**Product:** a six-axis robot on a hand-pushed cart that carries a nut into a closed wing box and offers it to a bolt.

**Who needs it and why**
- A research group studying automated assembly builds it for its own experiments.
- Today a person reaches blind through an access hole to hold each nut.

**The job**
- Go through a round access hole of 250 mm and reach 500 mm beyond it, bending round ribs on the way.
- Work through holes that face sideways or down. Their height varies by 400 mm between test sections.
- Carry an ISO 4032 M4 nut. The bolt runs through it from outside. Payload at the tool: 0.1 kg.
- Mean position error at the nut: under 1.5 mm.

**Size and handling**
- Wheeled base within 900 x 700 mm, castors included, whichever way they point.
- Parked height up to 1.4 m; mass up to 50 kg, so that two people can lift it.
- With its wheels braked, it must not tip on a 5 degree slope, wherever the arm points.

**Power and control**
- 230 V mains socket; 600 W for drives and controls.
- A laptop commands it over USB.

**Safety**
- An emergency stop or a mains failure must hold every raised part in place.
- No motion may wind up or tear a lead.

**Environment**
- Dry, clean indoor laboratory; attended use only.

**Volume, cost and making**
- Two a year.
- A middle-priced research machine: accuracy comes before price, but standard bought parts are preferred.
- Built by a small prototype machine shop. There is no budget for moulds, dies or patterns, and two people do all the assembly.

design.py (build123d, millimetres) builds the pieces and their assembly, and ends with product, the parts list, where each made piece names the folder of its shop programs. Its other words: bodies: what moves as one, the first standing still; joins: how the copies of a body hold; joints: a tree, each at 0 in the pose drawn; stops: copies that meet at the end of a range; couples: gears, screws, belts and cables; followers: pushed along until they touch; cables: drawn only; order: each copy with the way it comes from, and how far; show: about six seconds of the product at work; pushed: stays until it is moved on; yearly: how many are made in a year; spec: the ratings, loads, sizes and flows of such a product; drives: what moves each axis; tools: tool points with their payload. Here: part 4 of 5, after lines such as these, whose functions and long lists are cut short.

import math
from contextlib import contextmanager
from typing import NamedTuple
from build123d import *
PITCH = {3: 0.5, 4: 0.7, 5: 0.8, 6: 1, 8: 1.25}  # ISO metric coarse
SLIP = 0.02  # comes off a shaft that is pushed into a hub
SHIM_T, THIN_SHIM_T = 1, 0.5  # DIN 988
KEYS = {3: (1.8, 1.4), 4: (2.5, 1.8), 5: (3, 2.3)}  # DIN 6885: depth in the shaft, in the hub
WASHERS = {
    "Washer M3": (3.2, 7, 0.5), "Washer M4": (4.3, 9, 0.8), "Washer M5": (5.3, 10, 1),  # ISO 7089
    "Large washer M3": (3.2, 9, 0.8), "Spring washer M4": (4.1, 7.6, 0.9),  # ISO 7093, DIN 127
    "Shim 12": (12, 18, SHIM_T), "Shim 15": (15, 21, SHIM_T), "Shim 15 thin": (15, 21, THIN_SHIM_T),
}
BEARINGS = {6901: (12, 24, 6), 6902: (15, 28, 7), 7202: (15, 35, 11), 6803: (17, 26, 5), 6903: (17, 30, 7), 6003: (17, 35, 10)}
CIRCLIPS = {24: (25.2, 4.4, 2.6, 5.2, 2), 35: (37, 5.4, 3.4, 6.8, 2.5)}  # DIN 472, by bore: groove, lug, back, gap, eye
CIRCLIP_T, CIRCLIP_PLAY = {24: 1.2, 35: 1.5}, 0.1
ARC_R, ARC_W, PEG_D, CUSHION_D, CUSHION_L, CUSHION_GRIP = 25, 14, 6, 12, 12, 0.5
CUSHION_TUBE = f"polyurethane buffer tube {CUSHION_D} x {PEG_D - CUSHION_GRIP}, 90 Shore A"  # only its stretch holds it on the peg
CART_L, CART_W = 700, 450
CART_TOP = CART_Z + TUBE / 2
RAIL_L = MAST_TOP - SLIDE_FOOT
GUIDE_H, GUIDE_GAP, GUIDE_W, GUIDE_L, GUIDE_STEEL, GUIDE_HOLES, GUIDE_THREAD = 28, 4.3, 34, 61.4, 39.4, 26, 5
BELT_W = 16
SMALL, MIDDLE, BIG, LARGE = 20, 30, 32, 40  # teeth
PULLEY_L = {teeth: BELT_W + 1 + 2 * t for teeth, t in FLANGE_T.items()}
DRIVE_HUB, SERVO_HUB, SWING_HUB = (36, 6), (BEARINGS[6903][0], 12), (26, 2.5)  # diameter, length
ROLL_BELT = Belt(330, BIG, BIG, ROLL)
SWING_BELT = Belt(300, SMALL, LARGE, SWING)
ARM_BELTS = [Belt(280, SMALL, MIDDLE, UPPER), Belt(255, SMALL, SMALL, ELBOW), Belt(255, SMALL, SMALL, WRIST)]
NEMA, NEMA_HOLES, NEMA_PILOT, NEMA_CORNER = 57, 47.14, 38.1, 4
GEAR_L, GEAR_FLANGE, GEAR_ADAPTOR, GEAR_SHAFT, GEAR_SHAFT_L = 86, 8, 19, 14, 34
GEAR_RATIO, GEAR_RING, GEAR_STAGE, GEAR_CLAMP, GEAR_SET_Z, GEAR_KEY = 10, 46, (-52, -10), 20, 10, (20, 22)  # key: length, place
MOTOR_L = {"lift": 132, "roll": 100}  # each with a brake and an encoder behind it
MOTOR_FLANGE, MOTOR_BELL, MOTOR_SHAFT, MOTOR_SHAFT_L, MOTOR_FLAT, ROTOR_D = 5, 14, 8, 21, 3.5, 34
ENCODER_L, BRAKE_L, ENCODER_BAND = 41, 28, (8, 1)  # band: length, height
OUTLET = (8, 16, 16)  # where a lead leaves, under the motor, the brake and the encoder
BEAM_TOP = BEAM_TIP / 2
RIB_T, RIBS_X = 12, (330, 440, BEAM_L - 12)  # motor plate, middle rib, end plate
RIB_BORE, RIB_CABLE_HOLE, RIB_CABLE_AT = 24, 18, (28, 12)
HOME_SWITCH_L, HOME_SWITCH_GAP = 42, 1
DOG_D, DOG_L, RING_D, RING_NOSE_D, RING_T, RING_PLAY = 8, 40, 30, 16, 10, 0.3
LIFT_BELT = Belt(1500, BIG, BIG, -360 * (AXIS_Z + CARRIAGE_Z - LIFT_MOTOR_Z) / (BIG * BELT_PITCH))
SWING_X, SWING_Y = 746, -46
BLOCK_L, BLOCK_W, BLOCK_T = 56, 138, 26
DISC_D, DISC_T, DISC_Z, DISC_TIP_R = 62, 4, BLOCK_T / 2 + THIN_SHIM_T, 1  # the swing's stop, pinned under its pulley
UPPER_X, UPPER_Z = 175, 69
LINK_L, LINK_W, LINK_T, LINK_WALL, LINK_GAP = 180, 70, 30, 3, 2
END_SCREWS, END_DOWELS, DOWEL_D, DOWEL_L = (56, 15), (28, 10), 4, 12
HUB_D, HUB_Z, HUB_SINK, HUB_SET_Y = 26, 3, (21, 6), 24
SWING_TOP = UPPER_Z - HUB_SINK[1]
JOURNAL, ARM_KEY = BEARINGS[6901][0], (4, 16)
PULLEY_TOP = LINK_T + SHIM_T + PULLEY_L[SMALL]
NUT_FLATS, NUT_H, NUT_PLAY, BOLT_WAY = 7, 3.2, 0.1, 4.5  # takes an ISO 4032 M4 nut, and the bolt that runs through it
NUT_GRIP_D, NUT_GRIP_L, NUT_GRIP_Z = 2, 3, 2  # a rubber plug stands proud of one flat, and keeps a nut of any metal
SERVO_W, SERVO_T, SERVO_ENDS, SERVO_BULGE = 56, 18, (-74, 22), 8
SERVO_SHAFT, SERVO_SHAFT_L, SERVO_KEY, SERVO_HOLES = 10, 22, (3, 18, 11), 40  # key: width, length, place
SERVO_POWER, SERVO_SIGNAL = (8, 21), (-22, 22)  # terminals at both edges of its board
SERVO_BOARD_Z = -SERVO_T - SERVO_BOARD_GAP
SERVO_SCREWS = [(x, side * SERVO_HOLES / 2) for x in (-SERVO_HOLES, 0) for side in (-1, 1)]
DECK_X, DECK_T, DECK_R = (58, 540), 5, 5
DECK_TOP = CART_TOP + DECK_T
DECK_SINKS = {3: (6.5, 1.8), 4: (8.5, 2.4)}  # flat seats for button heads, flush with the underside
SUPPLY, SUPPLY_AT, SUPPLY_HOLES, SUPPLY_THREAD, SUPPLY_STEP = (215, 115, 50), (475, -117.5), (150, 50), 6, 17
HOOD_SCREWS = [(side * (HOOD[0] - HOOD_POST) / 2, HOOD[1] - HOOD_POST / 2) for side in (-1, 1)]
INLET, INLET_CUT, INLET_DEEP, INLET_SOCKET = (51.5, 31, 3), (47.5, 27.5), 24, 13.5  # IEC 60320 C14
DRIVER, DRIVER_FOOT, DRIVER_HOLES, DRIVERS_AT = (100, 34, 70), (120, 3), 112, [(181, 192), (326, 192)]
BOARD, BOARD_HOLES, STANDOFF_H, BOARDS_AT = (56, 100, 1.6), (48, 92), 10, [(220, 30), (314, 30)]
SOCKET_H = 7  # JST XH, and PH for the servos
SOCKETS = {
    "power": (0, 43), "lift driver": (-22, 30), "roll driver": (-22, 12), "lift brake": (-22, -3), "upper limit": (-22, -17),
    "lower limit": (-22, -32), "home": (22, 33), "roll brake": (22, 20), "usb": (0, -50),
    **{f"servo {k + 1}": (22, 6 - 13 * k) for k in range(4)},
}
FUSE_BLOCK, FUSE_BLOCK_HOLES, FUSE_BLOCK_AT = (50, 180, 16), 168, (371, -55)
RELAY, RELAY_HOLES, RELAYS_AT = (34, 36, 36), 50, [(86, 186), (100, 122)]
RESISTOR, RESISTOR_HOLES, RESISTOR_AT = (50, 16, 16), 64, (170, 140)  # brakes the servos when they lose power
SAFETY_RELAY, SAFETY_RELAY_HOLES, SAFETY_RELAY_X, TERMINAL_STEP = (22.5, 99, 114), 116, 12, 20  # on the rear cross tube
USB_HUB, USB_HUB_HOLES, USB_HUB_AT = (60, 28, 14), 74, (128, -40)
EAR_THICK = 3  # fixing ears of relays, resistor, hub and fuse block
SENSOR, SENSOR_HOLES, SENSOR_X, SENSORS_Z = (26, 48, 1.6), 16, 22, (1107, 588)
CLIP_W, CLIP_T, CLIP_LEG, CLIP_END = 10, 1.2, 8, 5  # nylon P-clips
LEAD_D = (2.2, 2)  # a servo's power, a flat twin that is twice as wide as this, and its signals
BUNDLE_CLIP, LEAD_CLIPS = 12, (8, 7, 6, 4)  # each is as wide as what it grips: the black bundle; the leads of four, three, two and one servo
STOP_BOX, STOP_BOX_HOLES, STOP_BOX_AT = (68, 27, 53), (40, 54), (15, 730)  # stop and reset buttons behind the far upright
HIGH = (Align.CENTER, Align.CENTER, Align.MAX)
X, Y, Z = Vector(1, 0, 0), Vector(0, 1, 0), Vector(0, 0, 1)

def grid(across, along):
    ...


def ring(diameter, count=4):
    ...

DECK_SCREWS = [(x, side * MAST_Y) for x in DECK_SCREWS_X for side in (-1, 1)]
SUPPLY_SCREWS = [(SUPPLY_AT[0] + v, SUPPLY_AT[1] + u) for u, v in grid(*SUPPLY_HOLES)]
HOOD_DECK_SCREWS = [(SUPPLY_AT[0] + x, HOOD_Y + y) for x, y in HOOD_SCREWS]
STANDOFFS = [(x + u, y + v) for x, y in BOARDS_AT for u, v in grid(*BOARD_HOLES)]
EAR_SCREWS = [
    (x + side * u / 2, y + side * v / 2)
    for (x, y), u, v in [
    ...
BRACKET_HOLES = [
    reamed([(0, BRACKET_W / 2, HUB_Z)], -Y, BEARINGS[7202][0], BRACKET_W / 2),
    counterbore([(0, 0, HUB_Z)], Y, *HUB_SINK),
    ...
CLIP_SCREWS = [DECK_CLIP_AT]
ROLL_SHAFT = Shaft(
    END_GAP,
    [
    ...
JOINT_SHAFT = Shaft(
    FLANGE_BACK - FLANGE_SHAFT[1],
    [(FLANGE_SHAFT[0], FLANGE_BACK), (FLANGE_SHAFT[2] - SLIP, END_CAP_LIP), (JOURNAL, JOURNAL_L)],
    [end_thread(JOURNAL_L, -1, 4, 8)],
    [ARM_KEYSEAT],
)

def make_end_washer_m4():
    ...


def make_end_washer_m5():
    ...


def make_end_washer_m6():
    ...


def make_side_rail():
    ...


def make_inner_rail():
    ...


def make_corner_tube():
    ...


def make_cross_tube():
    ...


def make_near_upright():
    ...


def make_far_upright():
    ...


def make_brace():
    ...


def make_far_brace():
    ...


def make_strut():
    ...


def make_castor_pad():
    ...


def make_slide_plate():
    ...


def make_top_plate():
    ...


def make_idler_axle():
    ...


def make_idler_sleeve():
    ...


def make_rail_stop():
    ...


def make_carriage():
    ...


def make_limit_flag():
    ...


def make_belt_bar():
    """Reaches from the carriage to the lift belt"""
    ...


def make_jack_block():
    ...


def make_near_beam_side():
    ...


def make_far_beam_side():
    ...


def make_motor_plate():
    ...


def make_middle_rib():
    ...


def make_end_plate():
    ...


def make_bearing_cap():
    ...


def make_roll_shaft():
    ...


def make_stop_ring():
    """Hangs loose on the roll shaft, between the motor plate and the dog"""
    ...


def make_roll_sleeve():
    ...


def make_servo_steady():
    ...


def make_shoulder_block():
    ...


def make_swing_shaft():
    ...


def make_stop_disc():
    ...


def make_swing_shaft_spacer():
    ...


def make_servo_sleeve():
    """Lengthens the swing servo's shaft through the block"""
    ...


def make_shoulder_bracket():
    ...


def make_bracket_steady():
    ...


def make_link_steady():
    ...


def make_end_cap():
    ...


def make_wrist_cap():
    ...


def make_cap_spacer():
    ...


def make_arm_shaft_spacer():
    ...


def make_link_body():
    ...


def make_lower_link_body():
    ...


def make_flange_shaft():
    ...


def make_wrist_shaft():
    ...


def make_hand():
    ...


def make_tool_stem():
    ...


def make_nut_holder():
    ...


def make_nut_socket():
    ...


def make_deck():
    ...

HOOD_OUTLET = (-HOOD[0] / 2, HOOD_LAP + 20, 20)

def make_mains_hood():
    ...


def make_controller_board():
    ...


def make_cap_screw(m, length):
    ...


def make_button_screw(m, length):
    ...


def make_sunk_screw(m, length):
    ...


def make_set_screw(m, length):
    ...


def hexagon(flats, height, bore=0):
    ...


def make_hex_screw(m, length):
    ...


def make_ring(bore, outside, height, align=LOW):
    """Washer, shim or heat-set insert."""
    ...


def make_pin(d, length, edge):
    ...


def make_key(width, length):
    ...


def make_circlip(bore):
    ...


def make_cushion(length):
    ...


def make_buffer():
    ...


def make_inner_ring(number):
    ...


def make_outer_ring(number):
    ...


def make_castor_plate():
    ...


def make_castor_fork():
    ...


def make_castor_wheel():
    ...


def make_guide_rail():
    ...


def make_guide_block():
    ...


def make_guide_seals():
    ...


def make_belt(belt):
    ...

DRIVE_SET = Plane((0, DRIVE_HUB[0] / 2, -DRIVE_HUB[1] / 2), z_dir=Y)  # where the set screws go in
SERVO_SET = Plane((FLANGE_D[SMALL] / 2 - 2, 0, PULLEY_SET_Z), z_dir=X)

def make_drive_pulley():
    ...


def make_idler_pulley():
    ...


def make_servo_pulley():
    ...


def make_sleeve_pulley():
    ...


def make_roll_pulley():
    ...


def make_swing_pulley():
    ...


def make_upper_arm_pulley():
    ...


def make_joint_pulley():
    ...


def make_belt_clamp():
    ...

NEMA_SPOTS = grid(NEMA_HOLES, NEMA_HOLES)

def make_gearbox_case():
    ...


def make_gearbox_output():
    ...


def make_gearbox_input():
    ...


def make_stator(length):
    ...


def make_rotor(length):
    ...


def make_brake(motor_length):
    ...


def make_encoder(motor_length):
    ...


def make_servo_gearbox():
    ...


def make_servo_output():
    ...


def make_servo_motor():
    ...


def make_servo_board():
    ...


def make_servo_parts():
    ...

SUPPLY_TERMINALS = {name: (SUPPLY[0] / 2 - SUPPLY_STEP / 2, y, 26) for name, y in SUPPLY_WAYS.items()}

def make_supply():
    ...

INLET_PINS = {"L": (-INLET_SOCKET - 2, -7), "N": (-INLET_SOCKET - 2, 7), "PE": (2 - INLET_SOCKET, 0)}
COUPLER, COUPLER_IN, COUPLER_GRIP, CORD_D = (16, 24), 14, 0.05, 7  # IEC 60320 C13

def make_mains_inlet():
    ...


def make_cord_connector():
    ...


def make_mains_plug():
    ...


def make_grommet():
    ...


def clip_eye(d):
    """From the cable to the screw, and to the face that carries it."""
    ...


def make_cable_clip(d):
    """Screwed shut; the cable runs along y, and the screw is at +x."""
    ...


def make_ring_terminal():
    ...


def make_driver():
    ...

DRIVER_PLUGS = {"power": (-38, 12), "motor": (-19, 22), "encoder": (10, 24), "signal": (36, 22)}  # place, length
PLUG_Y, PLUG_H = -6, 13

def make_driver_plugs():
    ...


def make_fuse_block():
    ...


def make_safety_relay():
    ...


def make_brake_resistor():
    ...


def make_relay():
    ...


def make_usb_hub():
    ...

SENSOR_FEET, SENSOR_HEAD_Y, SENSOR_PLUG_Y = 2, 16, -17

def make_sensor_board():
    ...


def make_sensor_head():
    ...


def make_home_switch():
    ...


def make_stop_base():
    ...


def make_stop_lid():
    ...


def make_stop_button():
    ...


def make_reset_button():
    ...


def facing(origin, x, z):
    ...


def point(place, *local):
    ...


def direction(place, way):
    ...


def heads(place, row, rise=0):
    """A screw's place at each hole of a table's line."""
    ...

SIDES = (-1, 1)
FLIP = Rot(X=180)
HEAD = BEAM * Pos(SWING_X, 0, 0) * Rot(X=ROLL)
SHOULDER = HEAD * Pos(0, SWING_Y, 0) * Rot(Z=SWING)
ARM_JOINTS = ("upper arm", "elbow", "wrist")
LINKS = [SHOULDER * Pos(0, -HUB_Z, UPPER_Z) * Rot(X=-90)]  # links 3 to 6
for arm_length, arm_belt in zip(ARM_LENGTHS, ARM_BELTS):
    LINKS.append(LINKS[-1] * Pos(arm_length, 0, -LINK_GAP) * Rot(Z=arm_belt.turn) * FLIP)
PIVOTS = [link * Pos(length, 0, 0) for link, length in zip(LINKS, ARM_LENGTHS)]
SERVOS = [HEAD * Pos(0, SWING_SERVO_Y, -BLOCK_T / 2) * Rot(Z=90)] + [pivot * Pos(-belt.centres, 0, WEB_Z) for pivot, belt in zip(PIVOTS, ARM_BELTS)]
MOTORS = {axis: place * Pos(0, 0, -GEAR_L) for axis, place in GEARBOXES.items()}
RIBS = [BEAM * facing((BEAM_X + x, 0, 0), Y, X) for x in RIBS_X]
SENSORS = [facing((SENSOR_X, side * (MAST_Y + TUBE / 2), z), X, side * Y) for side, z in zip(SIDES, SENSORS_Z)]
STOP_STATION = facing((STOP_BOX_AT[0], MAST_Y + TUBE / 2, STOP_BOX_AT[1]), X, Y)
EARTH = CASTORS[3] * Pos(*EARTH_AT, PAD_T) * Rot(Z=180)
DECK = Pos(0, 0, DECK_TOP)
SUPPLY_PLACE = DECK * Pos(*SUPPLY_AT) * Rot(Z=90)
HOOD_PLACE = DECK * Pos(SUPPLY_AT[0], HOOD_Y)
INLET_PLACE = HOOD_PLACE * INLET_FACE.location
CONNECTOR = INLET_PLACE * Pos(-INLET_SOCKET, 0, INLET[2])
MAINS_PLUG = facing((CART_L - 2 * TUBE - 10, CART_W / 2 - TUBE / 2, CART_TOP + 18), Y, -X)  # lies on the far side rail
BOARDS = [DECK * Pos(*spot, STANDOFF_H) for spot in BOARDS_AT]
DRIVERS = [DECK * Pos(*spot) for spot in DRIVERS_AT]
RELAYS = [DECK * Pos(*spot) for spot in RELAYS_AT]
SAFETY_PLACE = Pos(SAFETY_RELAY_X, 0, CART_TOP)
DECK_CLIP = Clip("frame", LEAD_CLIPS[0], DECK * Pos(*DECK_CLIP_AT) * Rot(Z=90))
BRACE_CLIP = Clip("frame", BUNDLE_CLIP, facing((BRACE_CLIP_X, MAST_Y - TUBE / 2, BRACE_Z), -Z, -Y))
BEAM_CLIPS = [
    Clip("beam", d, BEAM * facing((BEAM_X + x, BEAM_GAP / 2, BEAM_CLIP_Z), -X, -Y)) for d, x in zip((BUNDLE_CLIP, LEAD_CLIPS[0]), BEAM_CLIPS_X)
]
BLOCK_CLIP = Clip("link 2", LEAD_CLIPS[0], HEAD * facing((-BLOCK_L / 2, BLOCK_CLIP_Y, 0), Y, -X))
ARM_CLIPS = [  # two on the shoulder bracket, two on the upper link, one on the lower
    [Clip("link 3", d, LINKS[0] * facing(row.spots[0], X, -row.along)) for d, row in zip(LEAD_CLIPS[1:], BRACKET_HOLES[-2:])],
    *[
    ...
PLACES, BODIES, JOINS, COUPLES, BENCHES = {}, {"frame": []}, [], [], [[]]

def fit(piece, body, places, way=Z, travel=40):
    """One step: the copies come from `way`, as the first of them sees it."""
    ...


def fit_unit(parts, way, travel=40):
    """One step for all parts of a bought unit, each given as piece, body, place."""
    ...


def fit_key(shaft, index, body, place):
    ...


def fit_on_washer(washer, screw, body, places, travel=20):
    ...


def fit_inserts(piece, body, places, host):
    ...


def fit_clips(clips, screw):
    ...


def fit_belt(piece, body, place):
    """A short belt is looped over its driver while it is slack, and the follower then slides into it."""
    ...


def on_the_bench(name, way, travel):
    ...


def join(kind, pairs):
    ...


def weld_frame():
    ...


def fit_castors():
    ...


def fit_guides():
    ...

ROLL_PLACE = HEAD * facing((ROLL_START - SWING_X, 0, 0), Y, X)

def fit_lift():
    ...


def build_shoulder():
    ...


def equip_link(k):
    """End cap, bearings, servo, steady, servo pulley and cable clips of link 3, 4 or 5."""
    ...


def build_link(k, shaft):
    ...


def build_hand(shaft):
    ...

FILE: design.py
def fit_arm():
    fit("Roll sleeve", "link 2", RIBS[2] * Pos(0, 0, RIB_T), Z, 100)
    fit_key(ROLL_SHAFT, 1, "link 2", ROLL_PLACE)
    with on_the_bench("link 2", [1, 0, 0], 70):
        build_shoulder()
    fit_on_washer("End washer M6", "Button screw M6x16", "link 2", HEAD * facing((BLOCK_L / 2, 0, 0), Y, X))
    with on_the_bench("link 3", direction(SHOULDER, Z), 40):
        fit("Shoulder bracket", "link 3", LINKS[0])
        driver = equip_link(0)
    fit_on_washer("End washer M5", "Button screw M5x10", "link 3", SHOULDER * Pos(0, 0, SWING_TOP))
    fit("Set screw M4x6", "link 3", heads(LINKS[0], BRACKET_HOLES[2], (BEARINGS[7202][0] - SLIP - HUB_D) / 2 + 6), travel=15)
    for k, (joint, pivot, belt) in enumerate(zip(ARM_JOINTS, PIVOTS, ARM_BELTS)):
        body, shaft = f"link {k + 4}", pivot * Rot(Z=belt.turn)
        with on_the_bench(body, direction(pivot, -Z), 70):
            next_driver = build_hand(shaft) if joint == "wrist" else build_link(k + 1, shaft)
        fit("Shim 12", body, shaft * Pos(0, 0, LINK_T))
        fit_key(JOINT_SHAFT, 0, body, shaft)
        loop = fit_belt(f"{joint.capitalize()} belt", f"link {k + 3}", pivot * Pos(-belt.centres, 0, PULLEY_TOP - PULLEY_L[SMALL] / 2))
        follower = fit("Joint pulley" if k else "Upper arm pulley", body, shaft * Pos(0, 0, LINK_T + SHIM_T))
        fit_on_washer("End washer M4", "Button screw M4x8", body, shaft * Pos(0, 0, PULLEY_TOP))
        COUPLES.append({"follows": f"{joint} servo", "drive": joint, "between": [driver, *follower], "belt": loop})
        driver = next_driver


def load_deck():
    def screw_from_below(m, length, spots):
        fit(f"Button screw M{m}x{length}", "frame", [Pos(x, y, CART_TOP + DECK_SINKS[m][1]) * FLIP for x, y in spots])

    sheet = fit("Deck", "frame", Pos(0, 0, CART_TOP))
    fit_inserts("Short insert M4", "frame", [DECK * Pos(*spot) for spot in EAR_SCREWS + CLIP_SCREWS], sheet)
    fit("Power supply", "frame", SUPPLY_PLACE)
    screw_from_below(4, 8, SUPPLY_SCREWS)
    with on_the_bench("hood", [0, 0, 1], 60):
        hood = fit("Mains hood", "frame", HOOD_PLACE)
        fit_inserts("Insert M4", "frame", [HOOD_PLACE * Pos(*spot) * FLIP for spot in HOOD_SCREWS], hood)
        join("snap", zip(fit("Mains inlet", "frame", INLET_PLACE), hood))
        fit("Grommet", "frame", HOOD_PLACE * facing(HOOD_OUTLET, Y, X), -Z, 15)
    screw_from_below(4, 10, HOOD_DECK_SCREWS)
    for place in DRIVERS:
        fit_unit([("Stepper driver", "frame", place), ("Driver plugs", "frame", place)], Z)
    fit("Relay", "frame", RELAYS)
    for piece, spot in (("Fuse block", FUSE_BLOCK_AT), ("Brake resistor", RESISTOR_AT), ("USB hub", USB_HUB_AT)):
        fit(piece, "frame", DECK * Pos(*spot))
    fit_on_washer("Washer M4", "Button screw M4x8", "frame", [DECK * Pos(*spot, EAR_THICK) for spot in EAR_SCREWS], 80)
    fit_clips([DECK_CLIP], "Button screw M4x8")
    screw_from_below(3, 8, STANDOFFS)
    fit("Standoff", "frame", [DECK * Pos(*spot) for spot in STANDOFFS])
    fit("Controller board", "frame", BOARDS)
    fit("Button screw M3x6", "frame", [DECK * Pos(*spot, STANDOFF_H + BOARD[2]) for spot in STANDOFFS])


def fit_electrics():
    with on_the_bench("deck", [0, -1, 0], CART_W + 10):  # drawn out 40 mm, it frees the supply's outer screws
        load_deck()
    fit_on_washer("Large washer M3", "Button screw M3x10", "frame", [DECK * Pos(*spot) for spot in DECK_SCREWS])
    fit("Safety relay", "frame", SAFETY_PLACE)
    fit_on_washer("Washer M4", "Button screw M4x8", "frame", [SAFETY_PLACE * Pos(0, side * SAFETY_RELAY_HOLES / 2, EAR_THICK) for side in SIDES])
    fit("Earth terminal", "frame", EARTH)
    fit_on_washer("Spring washer M4", "Button screw M4x10", "frame", EARTH * Pos(0, 0, 0.8), 60)
    for place in SENSORS:
        fit_unit([("Limit sensor board", "frame", place), ("Limit sensor head", "frame", place)], Z)
        fit("Button screw M3x8", "frame", [place * Pos(side * SENSOR_HOLES / 2, 0, SENSOR_FEET + SENSOR[2]) for side in SIDES])
    fit("Stop station base", "frame", STOP_STATION)
    seats = [STOP_STATION * Pos(STOP_BOX_HOLES[0] / 2, side * STOP_BOX_HOLES[1] / 2, 2.5) for side in SIDES]
    fit_on_washer("Washer M3", "Button screw M3x6", "frame", seats, 30)
    fit_unit([(piece, "frame", STOP_STATION) for piece in ("Stop station lid", "Stop button", "Reset button")], Z)
    join("press", zip(fit("Cord connector", "frame", CONNECTOR), ["Mains inlet-1"]))  # its contacts grip the pins
    join("rests", zip(fit("Mains plug", "frame", MAINS_PLUG, -Y), ["Side rail-2"]))


weld_frame()
fit_castors()
fit_clips([BRACE_CLIP], "Button screw M4x8")
fit_guides()
fit_lift()
fit_arm()
fit_electrics()


def copies(piece, shape):
    return [place * shape for place in PLACES[piece]]


if __name__ == "__main__":
    assembly = Compound(children=[
        *copies("Inner rail", make_inner_rail()),  # Inner rail
        *copies("Cross tube", make_cross_tube()),  # Cross tube
        *copies("Corner tube", make_corner_tube()),  # Corner tube
        *copies("Side rail", make_side_rail()),  # Side rail
        *copies("Castor pad", make_castor_pad()),  # Castor pad
        *copies("Near upright", make_near_upright()),  # Near upright
        *copies("Far upright", make_far_upright()),  # Far upright
        *copies("Slide plate", make_slide_plate()),  # Slide plate
        *copies("Brace", make_brace()),  # Brace
        *copies("Far brace", make_far_brace()),  # Far brace
        *copies("Strut", make_strut()),  # Strut
        *copies("End washer M4", make_end_washer_m4()),  # End washer M4
        *copies("End washer M5", make_end_washer_m5()),  # End washer M5
        *copies("End washer M6", make_end_washer_m6()),  # End washer M6
        *copies("Top plate", make_top_plate()),  # Top plate
        *copies("Idler axle", make_idler_axle()),  # Idler axle
        *copies("Idler sleeve", make_idler_sleeve()),  # Idler sleeve
        *copies("Rail stop", make_rail_stop()),  # Rail stop
        *copies("Carriage", make_carriage()),  # Carriage
        *copies("Limit flag", make_limit_flag()),  # Limit flag
        *copies("Belt bar", make_belt_bar()),  # Belt bar
        *copies("Jack block", make_jack_block()),  # Jack block
        *copies("Near beam side", make_near_beam_side()),  # Near beam side
        *copies("Far beam side", make_far_beam_side()),  # Far beam side
        *copies("Motor plate", make_motor_plate()),  # Motor plate
        *copies("Middle rib", make_middle_rib()),  # Middle rib
        *copies("End plate", make_end_plate()),  # End plate
        *copies("Bearing cap", make_bearing_cap()),  # Bearing cap
        *copies("Roll shaft", make_roll_shaft()),  # Roll shaft
        *copies("Stop ring", make_stop_ring()),  # Stop ring
        *copies("Roll sleeve", make_roll_sleeve()),  # Roll sleeve
        *copies("Shoulder block", make_shoulder_block()),  # Shoulder block
        *copies("Servo steady", make_servo_steady()),  # Servo steady
        *copies("Swing shaft", make_swing_shaft()),  # Swing shaft
        *copies("Stop disc", make_stop_disc()),  # Stop disc
        *copies("Swing shaft spacer", make_swing_shaft_spacer()),  # Swing shaft spacer
        *copies("Servo sleeve", make_servo_sleeve()),  # Servo sleeve
        *copies("Shoulder bracket", make_shoulder_bracket()),  # Shoulder bracket
        *copies("Bracket steady", make_bracket_steady()),  # Bracket steady
        *copies("Link steady", make_link_steady()),  # Link steady
        *copies("End cap", make_end_cap()),  # End cap
        *copies("Wrist cap", make_wrist_cap()),  # Wrist cap
        *copies("Cap spacer", make_cap_spacer()),  # Cap spacer
        *copies("Arm shaft spacer", make_arm_shaft_spacer()),  # Arm shaft spacer
        *copies("Link body", make_link_body()),  # Link body
        *copies("Lower link body", make_lower_link_body()),  # Lower link body
        *copies("Flange shaft", make_flange_shaft()),  # Flange shaft
        *copies("Wrist shaft", make_wrist_shaft()),  # Wrist shaft
        *copies("Hand", make_hand()),  # Hand
        *copies("Tool stem", make_tool_stem()),  # Tool stem
        *copies("Nut holder", make_nut_holder()),  # Nut holder
        *copies("Nut socket", make_nut_socket()),  # Nut socket
        *copies("Deck", make_deck()),  # Deck
        *copies("Mains hood", make_mains_hood()),  # Mains hood
        *copies("Controller board", make_controller_board()),  # Controller board
        *copies("Castor plate", make_castor_plate()),  # Castor plate
        *copies("Castor fork", make_castor_fork()),  # Castor fork
        *copies("Castor wheel", make_castor_wheel()),  # Castor wheel
        *copies("Guide rail", make_guide_rail()),  # Guide rail
        *copies("Guide block", make_guide_block()),  # Guide block
        *copies("Guide seals", make_guide_seals()),  # Guide seals
        *copies("Gearbox case", make_gearbox_case()),  # Gearbox case
        *copies("Gearbox input", make_gearbox_input()),  # Gearbox input
        *copies("Gearbox output", make_gearbox_output()),  # Gearbox output
        *copies("Lift motor stator", make_stator(MOTOR_L["lift"])),  # Lift motor stator
        *copies("Lift motor rotor", make_rotor(MOTOR_L["lift"])),  # Lift motor rotor
        *copies("Lift motor brake", make_brake(MOTOR_L["lift"])),  # Lift motor brake
        *copies("Lift motor encoder", make_encoder(MOTOR_L["lift"])),  # Lift motor encoder
        *copies("Roll motor stator", make_stator(MOTOR_L["roll"])),  # Roll motor stator
        *copies("Roll motor rotor", make_rotor(MOTOR_L["roll"])),  # Roll motor rotor
        *copies("Roll motor brake", make_brake(MOTOR_L["roll"])),  # Roll motor brake
        *copies("Roll motor encoder", make_encoder(MOTOR_L["roll"])),  # Roll motor encoder
        *copies("Servo gearbox", make_servo_gearbox()),  # Servo gearbox
        *copies("Servo motor", make_servo_motor()),  # Servo motor
        *copies("Servo board", make_servo_board()),  # Servo board
        *copies("Servo parts", make_servo_parts()),  # Servo parts
        *copies("Servo output", make_servo_output()),  # Servo output
        *copies("Drive pulley", make_drive_pulley()),  # Drive pulley
        *copies("Idler pulley", make_idler_pulley()),  # Idler pulley
        *copies("Roll pulley", make_roll_pulley()),  # Roll pulley
        *copies("Swing pulley", make_swing_pulley()),  # Swing pulley
        *copies("Sleeve pulley", make_sleeve_pulley()),  # Sleeve pulley
        *copies("Upper arm pulley", make_upper_arm_pulley()),  # Upper arm pulley
        *copies("Joint pulley", make_joint_pulley()),  # Joint pulley
        *copies("Servo pulley", make_servo_pulley()),  # Servo pulley
        *copies("Lift belt", make_belt(LIFT_BELT)),  # Lift belt
        *copies("Roll belt", make_belt(ROLL_BELT)),  # Roll belt
        *copies("Swing belt", make_belt(SWING_BELT)),  # Swing belt
        *copies("Upper arm belt", make_belt(ARM_BELTS[0])),  # Upper arm belt
        *copies("Elbow belt", make_belt(ARM_BELTS[1])),  # Elbow belt
        *copies("Wrist belt", make_belt(ARM_BELTS[2])),  # Wrist belt
        *copies("Belt clamp", make_belt_clamp()),  # Belt clamp
        *copies("Lift buffer", make_buffer()),  # Lift buffer
        *copies("Wrist buffer", make_buffer()),  # Wrist buffer
        *copies("Cushion", make_cushion(CUSHION_L)),  # Cushion
        *copies("Short cushion", make_cushion(DISC_T)),  # Short cushion
        *copies("Peg 6x16", make_pin(PEG_D, 16, 0.5)),  # Peg 6x16
        *copies("Peg 6x24", make_pin(PEG_D, 24, 0.5)),  # Peg 6x24
        *copies("Peg 6x30", make_pin(PEG_D, 30, 0.5)),  # Peg 6x30
        *copies("Dog", make_pin(DOG_D, DOG_L, 0.5)),  # Dog
        *copies("Power supply", make_supply()),  # Power supply
        *copies("Mains inlet", make_mains_inlet()),  # Mains inlet
        *copies("Cord connector", make_cord_connector()),  # Cord connector
        *copies("Mains plug", make_mains_plug()),  # Mains plug
        *copies("Grommet", make_grommet()),  # Grommet
        *copies("Cable clip 4", make_cable_clip(4)),  # Cable clip 4
        *copies("Cable clip 6", make_cable_clip(6)),  # Cable clip 6
        *copies("Cable clip 7", make_cable_clip(7)),  # Cable clip 7
        *copies("Cable clip 8", make_cable_clip(8)),  # Cable clip 8
        *copies("Cable clip 12", make_cable_clip(12)),  # Cable clip 12
        *copies("Earth terminal", make_ring_terminal()),  # Earth terminal
        *copies("Stepper driver", make_driver()),  # Stepper driver
        *copies("Driver plugs", make_driver_plugs()),  # Driver plugs
        *copies("Fuse block", make_fuse_block()),  # Fuse block
        *copies("Relay", make_relay()),  # Relay
        *copies("Safety relay", make_safety_relay()),  # Safety relay
        *copies("Brake resistor", make_brake_resistor()),  # Brake resistor
        *copies("USB hub", make_usb_hub()),  # USB hub
        *copies("Limit sensor board", make_sensor_board()),  # Limit sensor board
        *copies("Limit sensor head", make_sensor_head()),  # Limit sensor head
        *copies("Home switch", make_home_switch()),  # Home switch
        *copies("Stop station base", make_stop_base()),  # Stop station base
        *copies("Stop station lid", make_stop_lid()),  # Stop station lid
        *copies("Stop button", make_stop_button()),  # Stop button
        *copies("Reset button", make_reset_button()),  # Reset button
        *copies("Standoff", hexagon(5.5, STANDOFF_H, 3)),  # Standoff
        *copies("Nut M4", hexagon(NUT_FLATS, NUT_H, 4)),  # Nut M4
        *copies("Thin nut M8x1", hexagon(13, 4, 8)),  # Thin nut M8x1
        *copies("Insert M4", make_ring(4, 5, 8, HIGH)),  # Insert M4
        *copies("Short insert M4", make_ring(4, 5, DECK_T, HIGH)),  # Short insert M4
        *copies("Dowel", make_pin(DOWEL_D, DOWEL_L, 0.4)),  # Dowel
        *copies("Nut grip", make_pin(NUT_GRIP_D, NUT_GRIP_L, 0.4)),  # Nut grip
        *copies("Circlip 24", make_circlip(24)),  # Circlip 24
        *copies("Circlip 35", make_circlip(35)),  # Circlip 35
        *copies("Nut M5", hexagon(8, 4.7, 5)),  # Nut M5
        *copies("Bearing 6003 inner ring", make_inner_ring(6003)),  # Bearing 6003 inner ring
        *copies("Bearing 6003 outer ring", make_outer_ring(6003)),  # Bearing 6003 outer ring
        *copies("Bearing 6803 inner ring", make_inner_ring(6803)),  # Bearing 6803 inner ring
        *copies("Bearing 6803 outer ring", make_outer_ring(6803)),  # Bearing 6803 outer ring
        *copies("Bearing 6901 inner ring", make_inner_ring(6901)),  # Bearing 6901 inner ring
        *copies("Bearing 6901 outer ring", make_outer_ring(6901)),  # Bearing 6901 outer ring
        *copies("Bearing 6902 inner ring", make_inner_ring(6902)),  # Bearing 6902 inner ring
        *copies("Bearing 6902 outer ring", make_outer_ring(6902)),  # Bearing 6902 outer ring
        *copies("Bearing 6903 inner ring", make_inner_ring(6903)),  # Bearing 6903 inner ring
        *copies("Bearing 6903 outer ring", make_outer_ring(6903)),  # Bearing 6903 outer ring
        *copies("Bearing 7202 inner ring", make_inner_ring(7202)),  # Bearing 7202 inner ring
        *copies("Bearing 7202 outer ring", make_outer_ring(7202)),  # Bearing 7202 outer ring
        *copies("Button screw M3x6", make_button_screw(3, 6)),  # Button screw M3x6
        *copies("Button screw M3x8", make_button_screw(3, 8)),  # Button screw M3x8
        *copies("Button screw M3x10", make_button_screw(3, 10)),  # Button screw M3x10
        *copies("Button screw M4x8", make_button_screw(4, 8)),  # Button screw M4x8
        *copies("Button screw M4x10", make_button_screw(4, 10)),  # Button screw M4x10
        *copies("Button screw M5x10", make_button_screw(5, 10)),  # Button screw M5x10
        *copies("Button screw M6x16", make_button_screw(6, 16)),  # Button screw M6x16
        *copies("Cap screw M3x10", make_cap_screw(3, 10)),  # Cap screw M3x10
        *copies("Cap screw M3x16", make_cap_screw(3, 16)),  # Cap screw M3x16
        *copies("Cap screw M3x25", make_cap_screw(3, 25)),  # Cap screw M3x25
        *copies("Cap screw M3x30", make_cap_screw(3, 30)),  # Cap screw M3x30
        *copies("Cap screw M4x12", make_cap_screw(4, 12)),  # Cap screw M4x12
        *copies("Cap screw M4x16", make_cap_screw(4, 16)),  # Cap screw M4x16
        *copies("Cap screw M4x20", make_cap_screw(4, 20)),  # Cap screw M4x20
        *copies("Cap screw M4x25", make_cap_screw(4, 25)),  # Cap screw M4x25
        *copies("Cap screw M5x16", make_cap_screw(5, 16)),  # Cap screw M5x16
        *copies("Cap screw M5x20", make_cap_screw(5, 20)),  # Cap screw M5x20
        *copies("Hex screw M4x12", make_hex_screw(4, 12)),  # Hex screw M4x12
        *copies("Hex screw M5x16", make_hex_screw(5, 16)),  # Hex screw M5x16
        *copies("Hex screw M5x20", make_hex_screw(5, 20)),  # Hex screw M5x20
        *copies("Hex screw M8x12", make_hex_screw(8, 12)),  # Hex screw M8x12
        *copies("Key 3x18", make_key(3, 18)),  # Key 3x18
        *copies("Key 4x16", make_key(4, 16)),  # Key 4x16
        *copies("Key 5x20", make_key(5, 20)),  # Key 5x20
        *copies("Key 5x32", make_key(5, 32)),  # Key 5x32
        *copies("Key 5x40", make_key(5, 40)),  # Key 5x40
        *copies("Large washer M3", make_ring(*WASHERS["Large washer M3"])),  # Large washer M3
        *copies("Set screw M4x6", make_set_screw(4, 6)),  # Set screw M4x6
        *copies("Set screw M4x10", make_set_screw(4, 10)),  # Set screw M4x10
        *copies("Set screw M4x30", make_set_screw(4, 30)),  # Set screw M4x30
        *copies("Shim 12", make_ring(*WASHERS["Shim 12"])),  # Shim 12
        *copies("Shim 15", make_ring(*WASHERS["Shim 15"])),  # Shim 15
        *copies("Shim 15 thin", make_ring(*WASHERS["Shim 15 thin"])),  # Shim 15 thin
        *copies("Spring washer M4", make_ring(*WASHERS["Spring washer M4"])),  # Spring washer M4
        *copies("Sunk screw M3x10", make_sunk_screw(3, 10)),  # Sunk screw M3x10
        *copies("Sunk screw M4x16", make_sunk_screw(4, 16)),  # Sunk screw M4x16
        *copies("Washer M3", make_ring(*WASHERS["Washer M3"])),  # Washer M3
        *copies("Washer M4", make_ring(*WASHERS["Washer M4"])),  # Washer M4
        *copies("Washer M5", make_ring(*WASHERS["Washer M5"])),  # Washer M5
    ])


# ================================================================ the list of pieces
PLATE, TUBING, STEEL = "aluminium 6061-T6", "aluminium 6063-T6", "steel C45"
ALLOY_STEEL = "alloy steel 42CrMo4"  # bought quenched and tempered

MADE = [
    (TUBING, "aluminium", ["Inner rail", "Cross tube", "Corner tube", "Side rail", "Near upright", "Far upright", "Brace", "Far brace", "Strut"]),
    (
        PLATE, "aluminium",
        [
            "Castor pad", "Slide plate", "Top plate", "Idler sleeve", "Carriage", "Belt bar", "Near beam side",
            "Far beam side", "Motor plate", "Middle rib", "End plate", "Bearing cap", "Roll sleeve", "Shoulder block",
            "Servo steady", "Shoulder bracket", "End cap", "Wrist cap", "Cap spacer", "Limit flag", "Jack block",
            "Bracket steady", "Stop ring", "Stop disc",
        ],
    ),
    (PLATE, "#77736f anodised aluminium", ["Tool stem"]),
    (PLATE, "#1f242b anodised aluminium", ["Link body", "Lower link body", "Link steady"]),
    (STEEL, "steel", ["Idler axle", "Roll shaft", "Swing shaft spacer", "Arm shaft spacer"]),
    (ALLOY_STEEL, "steel", ["Swing shaft", "Servo sleeve", "Flange shaft", "Wrist shaft", "Nut socket", "End washer M4"]),
    (ALLOY_STEEL, "blackened steel", ["End washer M5", "End washer M6"]),
    ("PA12", "#1f242b plastic", ["Rail stop"]),
    ("PA12", "#ecebe4 plastic", ["Hand", "Nut holder"]),
    ("PA12", "grey plastic", ["Mains hood"]),  # the flame-retardant (V0) powder
    ("PC", "clear", ["Deck"]),
    ("FR4", "#1c3a5e plastic", ["Controller board"]),
]


def threads(m, spots, way, depth, male=False, pitch=None):
    return [{"male": male, "d": m, "pitch": pitch or PITCH[m], "from": list(spot), "to": list(Vector(spot) + way * depth)} for spot in spots]


def unit(name, *parts):
    """The parts of a bought unit: piece, material, finish, grams, and its threads if it has any."""
    return {
        piece: {"bought": name, "material": material, "finish": finish, "grams": grams, **({"threads": tapping[0]} if tapping else {})}
        for piece, material, finish, grams, *tapping in parts
    }


def stepper(axis, encoder):
    name, length = axis.capitalize(), MOTOR_L[axis]
    return unit(
        f"closed-loop stepper motor NEMA 23 x {length}, 3 N m, 24 V 4 A, {encoder} encoder, spring brake 24 V 2 N m",
        (f"{name} motor stator", "steel", MOTOR_PAINT, 10 * length),
        (f"{name} motor rotor", "steel", "steel", 3 * length),
        (f"{name} motor brake", "steel", MOTOR_PAINT, 350),
        (f"{name} motor encoder", "abs", MOTOR_PAINT, 120),
    )


def timing_pulley(piece, teeth, bore, grams, *tapping):
    name = f"timing pulley AT5, {teeth} teeth, {BELT_W} mm belt, bore {bore}"
    return unit(name, (piece, "aluminium 6061" if teeth == BIG else "aluminium 7075", "aluminium", grams, *tapping))


def pulley_set_thread(bore, key):
    return threads(4, [SERVO_SET.origin], -X, SERVO_SET.origin.X - bore / 2 - KEYS[key][1])


def timing_belt(piece, belt):
    name = f"timing belt AT5, {BELT_W} wide, endless, {belt.length} long, high-power grade, steel cords"
    return {piece: {"bought": name, "material": "rubber", "finish": "black rubber", "grams": round(BELT_W * belt.length / 300), "flexible": True}}


MOTOR_PAINT = "#303a44 paint"
SCREW_STANDARDS = {"Cap": "ISO4762", "Hex": "ISO4017", "Button": "ISO7380", "Sunk": "ISO10642", "Set": "ISO4026"}
PIECES = {
    **{
        piece: {"folder": piece.lower().replace(" ", "_"), "material": material, "finish": finish}
        for material, finish, pieces in MADE
        for piece in pieces
    },
    **unit(
        "braked swivel castor, yellow nylon wheel 125 x 37, plate 100 x 85, 200 kg",
        ("Castor plate", "zinc steel", "zinc steel", 304),
        ("Castor fork", "zinc steel", "zinc steel", 580),
        ("Castor wheel", "pa6", "#d9d08a plastic", 305),
    ),
    **unit(f"profile rail 15, {RAIL_L:.0f} long", ("Guide rail", "bearing steel", "ground steel", 950)),
    **unit(
        "ball carriage for profile rail 15, standard, 11.4 kN",
        (
            "Guide block", "bearing steel", "ground steel", 168,
            threads(4, [(x, y, GUIDE_H) for x, y in grid(GUIDE_HOLES, GUIDE_HOLES)], -Z, GUIDE_THREAD),
        ),
        ("Guide seals", "pa6", "#1f8a66 plastic", 12),
    ),
    **unit(
        "planetary gearbox NEMA 23, 10:1, 20 N m",
        (
            "Gearbox case", "steel", MOTOR_PAINT, 680,
            threads(5, [(x, y, 0) for x, y in NEMA_SPOTS], -Z, GEAR_FLANGE) + threads(4, [(x, y, -GEAR_L) for x, y in NEMA_SPOTS], Z, 10),
        ),
        ("Gearbox input", "steel", "steel", 80, threads(4, [(GEAR_CLAMP / 2, 0, GEAR_SET_Z - GEAR_L)], -X, (GEAR_CLAMP - MOTOR_SHAFT) / 2)),
        ("Gearbox output", "steel", "steel", 320),
    ),
    **stepper("lift", "1000-line"),
    **stepper("roll", "batteryless multi-turn absolute"),
    **unit(
        "high-torque servo 24 V 3 A, 7 N m running, current-limited to 3.8 A and 8.8 N m, 360 degree magnetic encoder, "
        "isolated pulse input and angle output, keyed shaft 10, 555 motor, open frame",
        ("Servo gearbox", "steel", "#86847c paint", 215, threads(3, [(x, y, 0) for x, y in SERVO_SCREWS], -Z, 12)),
        ("Servo motor", "steel", "zinc steel", 210),
        ("Servo board", "FR4", "#b0343c plastic", 10),
        ("Servo parts", "pa6", "#2b3140 plastic", 15),
        ("Servo output", "steel", "steel", 55),
    ),
    **timing_pulley("Drive pulley", BIG, "14, keyway", 105, threads(4, [DRIVE_SET.origin], -Y, (DRIVE_HUB[0] - GEAR_SHAFT) / 2)),
    **timing_pulley("Idler pulley", BIG, "24 for two bearings", 80),
    **timing_pulley("Roll pulley", BIG, "15, keyway, one flange", 103),
    **timing_pulley("Swing pulley", LARGE, "15, keyway, two dowel holes, no flanges", 131),
    **timing_pulley("Upper arm pulley", MIDDLE, "12, keyway, one flange", 79),
    **timing_pulley("Joint pulley", SMALL, "12, keyway, one flange", 30),
    **timing_pulley("Sleeve pulley", SMALL, "12, keyway, set screw", 30, pulley_set_thread(JOURNAL, ARM_KEY[0])),
    **timing_pulley("Servo pulley", SMALL, "10, keyway, set screw, hub 17 h6", 37, pulley_set_thread(SERVO_SHAFT, SERVO_KEY[0])),
    **timing_belt("Lift belt", LIFT_BELT), **timing_belt("Roll belt", ROLL_BELT), **timing_belt("Swing belt", SWING_BELT),
    **{piece: entry for joint, belt in zip(ARM_JOINTS, ARM_BELTS) for piece, entry in timing_belt(f"{joint.capitalize()} belt", belt).items()},
    **unit("toothed clamp plate for AT5 belt, 16 wide", ("Belt clamp", "aluminium 6061", "aluminium", 26)),
    **unit(
        "enclosed power supply 230 V to 24 V 600 W, 16 ms hold-up, with a power-good contact",
        ("Power supply", "aluminium", "aluminium", 900, threads(4, [(x, y, 0) for x, y in grid(*SUPPLY_HOLES)], Z, SUPPLY_THREAD)),
    ),
    **unit("IEC C14 appliance inlet with two-pole switch and 5 A fuse, snap-in, 2 mm", ("Mains inlet", "pa6", "black plastic", 28)),
    **unit(
        "mains cord 3 x 1 mm2 with CEE 7/7 plug and IEC C13 connector",
        ("Cord connector", "pvc", "grey plastic", 25),
        ("Mains plug", "pvc", "grey plastic", 45),
    ),
    **unit("rubber grommet for a 16 hole, bore 12", ("Grommet", "rubber", "black rubber", 1)),
    **{
        piece: entry
        for d in (BUNDLE_CLIP, *LEAD_CLIPS)
        for piece, entry in unit(f"nylon P-clip {d} mm, 10 wide, M4, black", (f"Cable clip {d}", "pa6", "black plastic", round(0.2 + d / 15, 1))).items()
    },
    **unit(f"{CUSHION_TUBE}, cut {CUSHION_L} long", ("Cushion", "TPU", "black rubber", 1.2)),
    **unit(f"{CUSHION_TUBE}, cut {DISC_T} long", ("Short cushion", "TPU", "black rubber", 0.4)),
    **{
        piece: {"bought": f"hardened dowel pin {d} m6 x {length}, steel, ISO 8734", "material": "hardened steel, 60 HRC", "finish": "ground steel"}
        for piece, d, length in (*[(f"Peg {PEG_D}x{length}", PEG_D, length) for length in (16, 24, 30)], ("Dog", DOG_D, DOG_L))
    },
    **unit("round rubber cord 2, cut 3 long, 70 Shore A", ("Nut grip", "rubber NBR", "black rubber", 0.01)),
    **{
        f"Circlip {bore}": {
            "bought": f"bore circlip DIN 472 {bore} x {CIRCLIP_T[bore]}, groove {groove} x {CIRCLIP_T[bore] + CIRCLIP_PLAY:g}",
            "material": "spring steel", "finish": "blackened spring steel",
        }
        for bore, (groove, *_) in CIRCLIPS.items()
    },
    **unit("crimp ring terminal M4, 1.5-2.5 mm2, for the earth wire", ("Earth terminal", "copper", "tin", 1)),
    **unit(
        "closed-loop stepper driver 24 V 5.6 A, for incremental or absolute encoders, with USB and a ready output that conducts while it holds torque",
        ("Stepper driver", "aluminium", "#1d2a30 paint", 260),
        ("Driver plugs", "pa6", "#2e8f68 plastic", 20),
    ),
    **unit("terminal block with blade fuses and a return bar, 12 ways, 24 V 30 A", ("Fuse block", "pa6", "#ded8b8 plastic", 170)),
    **unit("power relay, coil 24 V, changeover contact 40 A, with mirror contact", ("Relay", "pc", "#c9c6bd plastic", 55)),
    **unit(
        "two-channel safety relay 24 V, monitored reset, two instant and two delayed contacts 3 A, with fixing ears",
        ("Safety relay", "pa6", "#3a3d40 plastic", 190),
    ),
    **unit("aluminium-clad resistor 1 ohm 50 W", ("Brake resistor", "aluminium", "aluminium", 30)),
    **unit("USB hub 5 V, four ports, with fixing ears", ("USB hub", "abs", "grey plastic", 35)),
    **unit(
        "photoelectric proximity switch module 5 V, range 100 mm",
        ("Limit sensor board", "FR4", "#ded8b8 plastic", 4),
        ("Limit sensor head", "pa6", "black plastic", 3),
    ),
    **unit(
        "inductive proximity switch M8 x 1, 5 V, range 2 mm",
        ("Home switch", "brass", "nickel", 15, threads(8, [(0, 0, 0)], Z, HOME_SWITCH_L, True, 1)),
    ),
    **unit(
        "emergency stop button in a box 68 x 68, 40 mm head, 2 NC, 24 V 3 A, with a reset button",
        ("Stop station base", "abs", "grey plastic", 71),
        ("Stop station lid", "abs", "yellow plastic", 40),
        ("Stop button", "pa6", "red plastic", 28),
        ("Reset button", "pa6", "blue plastic", 6),
    ),
    **unit("brass standoff M3 x 10, hexagon 5.5, tapped through", ("Standoff", "brass", "brass", 1.8, threads(3, [(0, 0, 0)], Z, STANDOFF_H))),
    **{piece: {"bought": f"{SCREW_STANDARDS[piece.split()[0]]} {piece.split()[2]}"} for piece in PLACES if " screw M" in piece},
    **{f"Bearing {number} {part} ring": {"bought": f"BEARING {number}"} for number in BEARINGS for part in ("inner", "outer")},
    **unit(
        "angular contact ball bearing 7202 B 2RS, 15 x 35 x 11, 40 degrees, for pairing, static rating 4.4 kN",
        ("Bearing 7202 inner ring", "bearing steel", "ground steel", 14),
        ("Bearing 7202 outer ring", "bearing steel", "ground steel", 31),
    ),
    **{
        piece: {"bought": f"parallel key {piece[4]} x {piece[4]} x {piece[6:]}, round ends, DIN 6885", "material": "steel", "finish": "steel"}
        for piece in PLACES
        if piece.startswith("Key ")
    },
    **{
        piece: {
            "bought": "{} {} x {} x {}, steel".format(
                {"Shim": "shim ring", "Spring": "spring lock washer"}.get(piece.split()[0], "large washer"), *size
            ),
            "material": "steel",
            "finish": "zinc steel",
        }
        for piece, size in WASHERS.items()
    },
    **{
        piece: {"bought": name}
        for piece, name in {
            "Washer M3": "ISO7089 M3", "Washer M4": "ISO7089 M4", "Washer M5": "ISO7089 M5",
            "Nut M4": "ISO4032 M4", "Nut M5": "ISO4032 M5", "Thin nut M8x1": "ISO4035 M8x1",
            "Insert M4": "INSERT M4x8", "Short insert M4": "INSERT M4x5", "Dowel": "ISO2338 4x12",
            "Lift buffer": "FOOT 10x3", "Wrist buffer": "FOOT 10x3",
        }.items()
    },
}
for bright in ("M3x10", "M3x16", "M4x12", "M4x16", "M4x20"):  # on the servos, the motors' flanges and the carriage
    PIECES[f"Cap screw {bright}"]["finish"] = "zinc steel"
PIECES["Middle rib"]["threads"] = threads(8, [(0, -BEAM_TOP, RIB_T / 2)], Y, BEAM_TOP - RIB_BORE / 2, pitch=1)


# ================================================================ wiring
def on(body, *points, place=Location()):
    return [(body, Vector(point(place, *p))) for p in points]


def out_of(body, place, spot, way, reach=10):
    """A terminal, and a point on the lead that leaves it."""
    return on(body, spot, Vector(spot) + way * reach, place=place)


def coil(centre, radius, turns, start, z, rise, spin=1):
    """Spare length, lying in loose turns on the deck."""
    steps = round(6 * turns)
    spots = []
    for k in range(steps + 1):
        angle, r = math.radians(start + spin * 60 * k), radius * (1 + 0.09 * math.sin(0.8 * k))
        spots.append((centre[0] + r * math.cos(angle), centre[1] + r * math.sin(angle), z + rise * k / steps))
    return on("frame", *spots)


def headings(stations):
    spots = [spot for _, spot in stations]
    return [(after - before).normalized() for before, after in zip(spots[:1] + spots[:-1], spots[1:] + spots[-1:])]


def cable(d, finish, first, *rest):
    """From a terminal, by way of loose points, to a terminal."""
    stations = [*first, *[station for part in rest[:-1] for station in part], *rest[-1][::-1]]
    return {
        "d": d, "finish": finish,
        "through": [[body, [round(v, 1) for v in spot], [round(v, 3) for v in way]] for (body, spot), way in zip(stations, headings(stations))],
    }


def strand(route, across, up, guide=None):
    """One lead of a bundle, so far off the bundle's middle; it twists as the route does, or as a guide beside it."""
    side, stations = Z, []
    for (body, spot), way in zip(route, headings(guide or route)):
        side = (side - way * side.dot(way)).normalized()
        stations.append((body, spot + side * up + way.cross(side) * across))
    return stations


def deck(*points):
    return on("frame", *points, place=DECK)


def socket(board, name):
    if name == "usb":
        return out_of("frame", BOARDS[board], (*SOCKETS[name], SOCKET_H), -Y, 25)
    return out_of("frame", BOARDS[board], (*SOCKETS[name], BOARD[2] + SOCKET_H), Z, 20)


def driver_plug(driver, name):
    return out_of("frame", DRIVERS[driver], (DRIVER_PLUGS[name][0], PLUG_Y, DRIVER[2] + PLUG_H), Z, 28)


def fuse_way(x, y):
    return out_of("frame", DECK * Pos(*FUSE_BLOCK_AT), (x, y, FUSE_BLOCK[2]), Z, 22)


def supply_terminal(name):
    return out_of("frame", SUPPLY_PLACE, SUPPLY_TERMINALS[name], Z, 8)


def supply_front(name):
    """A heavy lead leaves its terminal level, and turns once toward the grommet."""
    return out_of("frame", SUPPLY_PLACE * Pos(*SUPPLY_TERMINALS[name]), (5, 0, -2), X, 7)


def inlet_tab(name):
    return out_of("frame", INLET_PLACE, (*INLET_PINS[name], -INLET_DEEP - 8), -Z, 6)


def through_grommet(y, z, inside=14):
    return on("frame", (inside, y, z), (-8, y, z), place=HOOD_PLACE * Pos(*HOOD_OUTLET))


def relay_tab(relay, x, y):
    return out_of("frame", RELAYS[relay], (x, y, RELAY[2] + 8), Z, 16)


def resistor_tag(side):
    return out_of("frame", DECK * Pos(*RESISTOR_AT), (side * (RESISTOR[0] - 10) / 2, 0, RESISTOR[2] + 6), Z, 8)


def safety_terminal(x, side):
    return out_of("frame", SAFETY_PLACE, (x, side * (SAFETY_RELAY[1] - TERMINAL_STEP) / 2, SAFETY_RELAY[2] - TERMINAL_STEP), Z, 24)


def hub_port(x, side=-1):
    return out_of("frame", DECK * Pos(*USB_HUB_AT), (x, side * (USB_HUB[1] / 2 - 1), USB_HUB[2] / 2), side * Y, 22 if side < 0 else 10)


def outlet_z(axis, part):
    return -MOTOR_L[axis] + {"motor": OUTLET[2], "brake": -BRAKE_L / 2, "encoder": -BRAKE_L - ENCODER_L / 2}[part]


def lift_outlet(part):
    return out_of("frame", MOTORS["lift"], (-NEMA / 2 - OUTLET[0], 0, outlet_z("lift", part)), -X, 20)


def roll_outlet(part):
    return out_of("beam", MOTORS["roll"], (-(NEMA + OUTLET[0]) / 2, 0, outlet_z("roll", part) + OUTLET[2] / 2), Z, 7)


def through_rib(y, z):
    return on("beam", (y, z, -8), (y, z, RIB_T + 8), place=RIBS[1] * Pos(*RIB_CABLE_AT))


def servo_terminal(k, spot, side):
    return out_of(f"link {k + 2}", SERVOS[k], (spot[0], side * (SERVO_W / 2 - 3), SERVO_BOARD_Z - 6), side * Y, 7)


def sensor_plug(k):
    return out_of("frame", SENSORS[k], (0, SENSOR_PLUG_Y, SENSOR_FEET + SENSOR[2] + SOCKET_H), Z, 6)


def through_clip(clip):
    """Toward the clip's -y."""
    reach, height = clip_eye(clip.d)
    return on(clip.body, *[(-reach, y * CLIP_W, height) for y in (1.2, 0.5, -0.5, -1.2)], place=clip.place)


def on_link(k, *points):
    return on(f"link {k}", *points, place=LINKS[k - 3])


def servo_legs(sag):
    """From the deck to the clip beside each servo in turn. Every loop lies between two clips, and on the arm it crosses on its joint's axis."""
    (under, over), (upper, upper_end), (lower,) = ARM_CLIPS
    return [
        [  # a coil pays out the lift, and a loop under the beam the roll
            *deck((404, 54, 14), (430, 60, 5)),
            *through_clip(DECK_CLIP),
            *deck((570, 56, 14), (600, 30, 36), (578, 6, 72)),
            *coil((498, 4), 42, 1.5, -150, DECK_TOP + 57, 14, -1),
            *deck((536, 22, 120), (492, 26, 220)),
            *on("beam", (470, 38, 560)),
            *through_clip(BEAM_CLIPS[1]),
            *on("beam", (490, 36, 668)),
            *through_rib(4.7, 1),
            *on("beam", (640, 32, 688), (664, 30, 660), (636, 28, 634), (592, 24, 622), (598, 14, 602 - sag)),
            *on("beam", (658, 4, 590 - 2 * sag), (693, 0, 586 - sag)),
            *on("link 2", (-45, 0, -62), (-46, 15, -28), (-46, 21, 4), (-42, 27, 21), place=HEAD),
            *through_clip(BLOCK_CLIP)[::-1],
        ],
        [  # under the swing's servo, and up outside the shoulder block's sweep
            *on("link 2", (-37, 22, -30), (-39, -4, -62), (-28, -34, -91 - sag / 2), (0, SWING_Y, -99 - sag / 2), place=HEAD),
            *on_link(3, (24, 167 + sag / 2, -26), (90 - sag, 148, -32), (116, 112, -8), (127, 80, 32), (126, 54, 46), (125, 41, 40)),
            *through_clip(under)[::-1],
        ],
        [  # over the upper arm's joint, behind its pulley
            *on_link(3, (125, 27, -8), (125, -27, -8)),
            *through_clip(over)[::-1],
            *on_link(3, (130, -46, 44), (150, -54, 64), (170, -32, 80), (UPPER_X, 0, 84)),
            *on_link(4, (22, -24, -84), (46, -44, -58), (52, -46, -16), (53, -41, 7)),
            *through_clip(upper),
        ],
        [  # behind the elbow
            *through_clip(upper_end),
            *on_link(4, (130, -46, 8), (129, -60, -14), (132, -54, -46), (154, -24, -66), (LINK_L, 0, -68)),
            *on_link(5, (22, 28, 60), (38, 46, 40), (42, 43, 21)),
            *through_clip(lower)[::-1],
        ],
    ]


SERVO_LEGS = [servo_legs(sag) for sag in (0, 12)]  # power, signals
SERVO_SIDES = (1, 1, -1, 1)  # the edge of each board that is wired
SERVO_TAILS = [  # from the last clip to the power and to the signal terminal, as the servo sees it
    ([(6, 38, -14), (8, 41, -28)], [(-4, 39, -14), (-19, 42, -27)]),
    ([(24, 39, -27), (14, 41, -33)], [(22, 41, -29), (4, 41, -43), (-17, 35, -41)]),
    ([(-8, -44, -11), (4, -43, -28)], [(-9, -44, -12), (-16, -43, -29)]),
    ([(-12, 44, -9), (3, 43, -28)], [(-2, 56, -5), (24, 54, -17), (14, 48, -31), (-13, 42, -34)]),
]


def packed(count, d):
    """Where so many leads lie in a clip of that size: seven at most round its wall, and an eighth in the middle."""
    return [*ring(d - LEAD_D[0], min(count, 7)), (0, 0)]


def servo_lead(k, kind, finish, start):
    """Servo k's power (0) or signal (1) lead runs with the others as far as its link."""
    stations = []
    for j, (leg, guide, d) in enumerate(zip(SERVO_LEGS[kind][: k + 1], SERVO_LEGS[0], LEAD_CLIPS)):
        stations += strand(leg, *packed(8 - 2 * j, d)[2 * (3 - k) + kind], guide)
    tail = on(f"link {k + 2}", *SERVO_TAILS[k][kind], place=SERVOS[k])
    return cable(LEAD_D[kind], finish, start, stations, tail, servo_terminal(k, (SERVO_POWER, SERVO_SIGNAL)[kind], SERVO_SIDES[k]))


# The loop that pays out the lift hangs free between the far brace and the beam
LIFT_LOOP = [
    *on("frame", (292, 124, 388), (270, 72, 430), (272, 66, 478), (296, 67, 501)),
    *through_clip(BRACE_CLIP)[::-1],
    *on("frame", (361, 65, 484), (361, 61, 430), (354, 58, 335), (380, 56, 278), (418, 53, 304), (464, 47, 440)),
    *on("beam", (502, 41, 580)),
    *through_clip(BEAM_CLIPS[0]),
]
RELAY_RUN = deck((360, 52, 24), (352, 86, 14), (322, 108, 7), (302, 148, 6), (270, 163, 6), (170, 163, 6), (138, 162, 20), (124, 160, 52))

BLACK, RED, GREY, BLUE = "black rubber", "#b5403c plastic", "#8d8d88 plastic", "#3d628f plastic"
EARTH_WIRE, WRAP = "#9db53a plastic", "#1d262e plastic"
# 230 V, 3 A: cord, switched inlet with a 5 A fuse, power supply (25 A). Supply and frame each have their own earth wire from the inlet.
# 24 V logic, 2 A fuse: supply, fuse block, both controller boards (each makes its own 5 V, 0.5 A), and the safety relay.
# 24 V brakes, 1 A fuse: the safety relay's instant contacts, fuse block, pin 3 of each board's power socket; two coils of 0.3 A.
# 24 V drives, 23 A at most: supply, the contacts of both relays in series, fuse block, and from there through a 5 A fuse each
# to the two stepper drivers (4 A) and the four servos (3.8 A).
# Board 1: step and direction to both drivers, each driver's ready output, each brake's output, two limit sensors and the home switch.
# A brake's coil hangs on two transistors in series: the Nano turns one on, and its own driver's ready output the other. So a blown fuse,
# a pulled plug or an alarm shuts that brake, whatever the Nano does. A Zener diode lets the coil go in 25 ms, in which the beam drops 1.2 mm.
# Each driver feeds its motor and reads its encoder. The roll's is absolute and is read over USB, so that this axis never seeks its 0.
# Board 2: a socket and a lead for each servo, with its pulse, its angle as a pulse width, and a return that is isolated from its power.
# The two boards are alike, and each leaves the other's sockets empty. Both reach the laptop through the USB hub.
# No plug fits a socket of another pin-out: JST XH with 2 ways for brakes, 3 for sensors, 4 for power, 5 for drivers; JST PH for the servos.
# The stop button's two contacts open the safety relay. It cuts the brakes' coils at once, which both boards sense, and 0.3 s later both relays.
# The supply's power-good contact lies in the same loop: when the mains fails, it opens while the supply still holds the drivers up.
# Relay 2 then lays the resistor across the drive rail. The servos have no brakes: a raised arm runs down against the resistor,
# at some 70 degrees a second, until it hangs or meets its cushions. So the arm is parked hanging, and nobody stands under it.
# Power comes back only by the reset button, and only if both relays' mirror contacts have closed.
CABLES = [
    # mains cord, inlet to supply, earths
    cable(
        CORD_D, GREY, out_of("frame", CONNECTOR, (0, 0, 38), Z, 20), deck((470, 150, 52)),
        coil((474, 156), 56, 4.5, 20, DECK_TOP + 62, -56, -1),
        out_of("frame", MAINS_PLUG, (0, 0, 50), Z, 20),
    ),
    cable(2.5, "brown plastic", inlet_tab("L"), deck((490, 4, 42)), supply_terminal("L")),
    cable(2.5, "blue plastic", inlet_tab("N"), deck((488, 0, 28)), supply_terminal("N")),
    cable(2.5, EARTH_WIRE, inlet_tab("PE"), deck((480, 0, 36)), supply_terminal("PE")),
    cable(
        2.5, EARTH_WIRE, inlet_tab("PE"), deck((474, 2, 22), (450, 6, 17)), through_grommet(0, -3),
        deck((400, 40, 5), (420, 86, 2), (520, 104, 2), (552, 126, 0), (560, 152, -34)),
        out_of("frame", EARTH, (17, 0, 2.5), X, 14),
    ),
    # 24 V to the fuse block and through both relays, 4 mm2; the brake resistor, 1.5 mm2
    cable(4, RED, supply_front("24 V"), deck((433, 3.5, 23)), through_grommet(-2.5, 1.5, 8), fuse_way(16, 55)),
    cable(4, BLACK, supply_front("0 V"), deck((448, 7, 23)), through_grommet(2.5, 1.5), fuse_way(16, 75)),
    cable(4, BLACK, fuse_way(0, 74), strand(RELAY_RUN, 2, 0), relay_tab(0, 8, 8)),
    cable(4, BLACK, relay_tab(0, 8, -8), deck((101, 154, 76)), relay_tab(1, 8, 8)),
    cable(4, BLACK, fuse_way(0, 64), strand(RELAY_RUN, -2, 0), deck((120, 132, 68)), relay_tab(1, 8, -8)),
    cable(3, BLACK, relay_tab(1, -8, 8), deck((104, 140, 84), (140, 142, 60)), resistor_tag(-1)),
    cable(3, BLACK, fuse_way(0, 54), strand(RELAY_RUN[:4], 0, 3.5), deck((230, 146, 30)), resistor_tag(1)),
    # safety relay: supply and brake rail (3 cores), power good (2), coil and mirror contact of each relay (4), stop and reset buttons (6)
    cable(
        4, BLACK, fuse_way(-16, 26), deck((338, -34, 22), (250, -34, 20), (180, -28, 20), (96, -16, 22), (52, -30, 54), (30, -40, 110)),
        safety_terminal(5, -1),
    ),
    cable(
        3, GREY, supply_terminal("power good"), deck((462, 10, 38), (440, 12, 30)), through_grommet(4, -2.5),
        deck((396, 60, 22), (372, 62, 24), (340, 96, 20), (280, 100, 12), (190, 104, 8), (150, 90, 40), (70, 50, 96), (34, 22, 132)),
        safety_terminal(4, 1),
    ),
    cable(4, BLACK, safety_terminal(7, 1), deck((44, 52, 116), (66, 92, 100), (70, 150, 88)), relay_tab(0, -8, -8)),
    cable(4, BLACK, safety_terminal(1, 1), deck((42, 46, 126), (80, 84, 96)), relay_tab(1, -8, -8)),
    cable(
        5, BLACK, safety_terminal(-6, 1), on("frame", (-5, 72, 390), (-5, 100, 480), (-5, 112, 620), (0, 133, 650)),
        out_of("frame", STOP_STATION, (0, STOP_BOX[0] / 2 - 2, STOP_BOX[1] / 2), Y, 20),
    ),
    # 24 V to drivers and boards; step, direction and ready
    cable(4, RED, fuse_way(-16, 74), deck((330, 52, 44), (250, 130, 40), (160, 160, 96)), driver_plug(0, "power")),
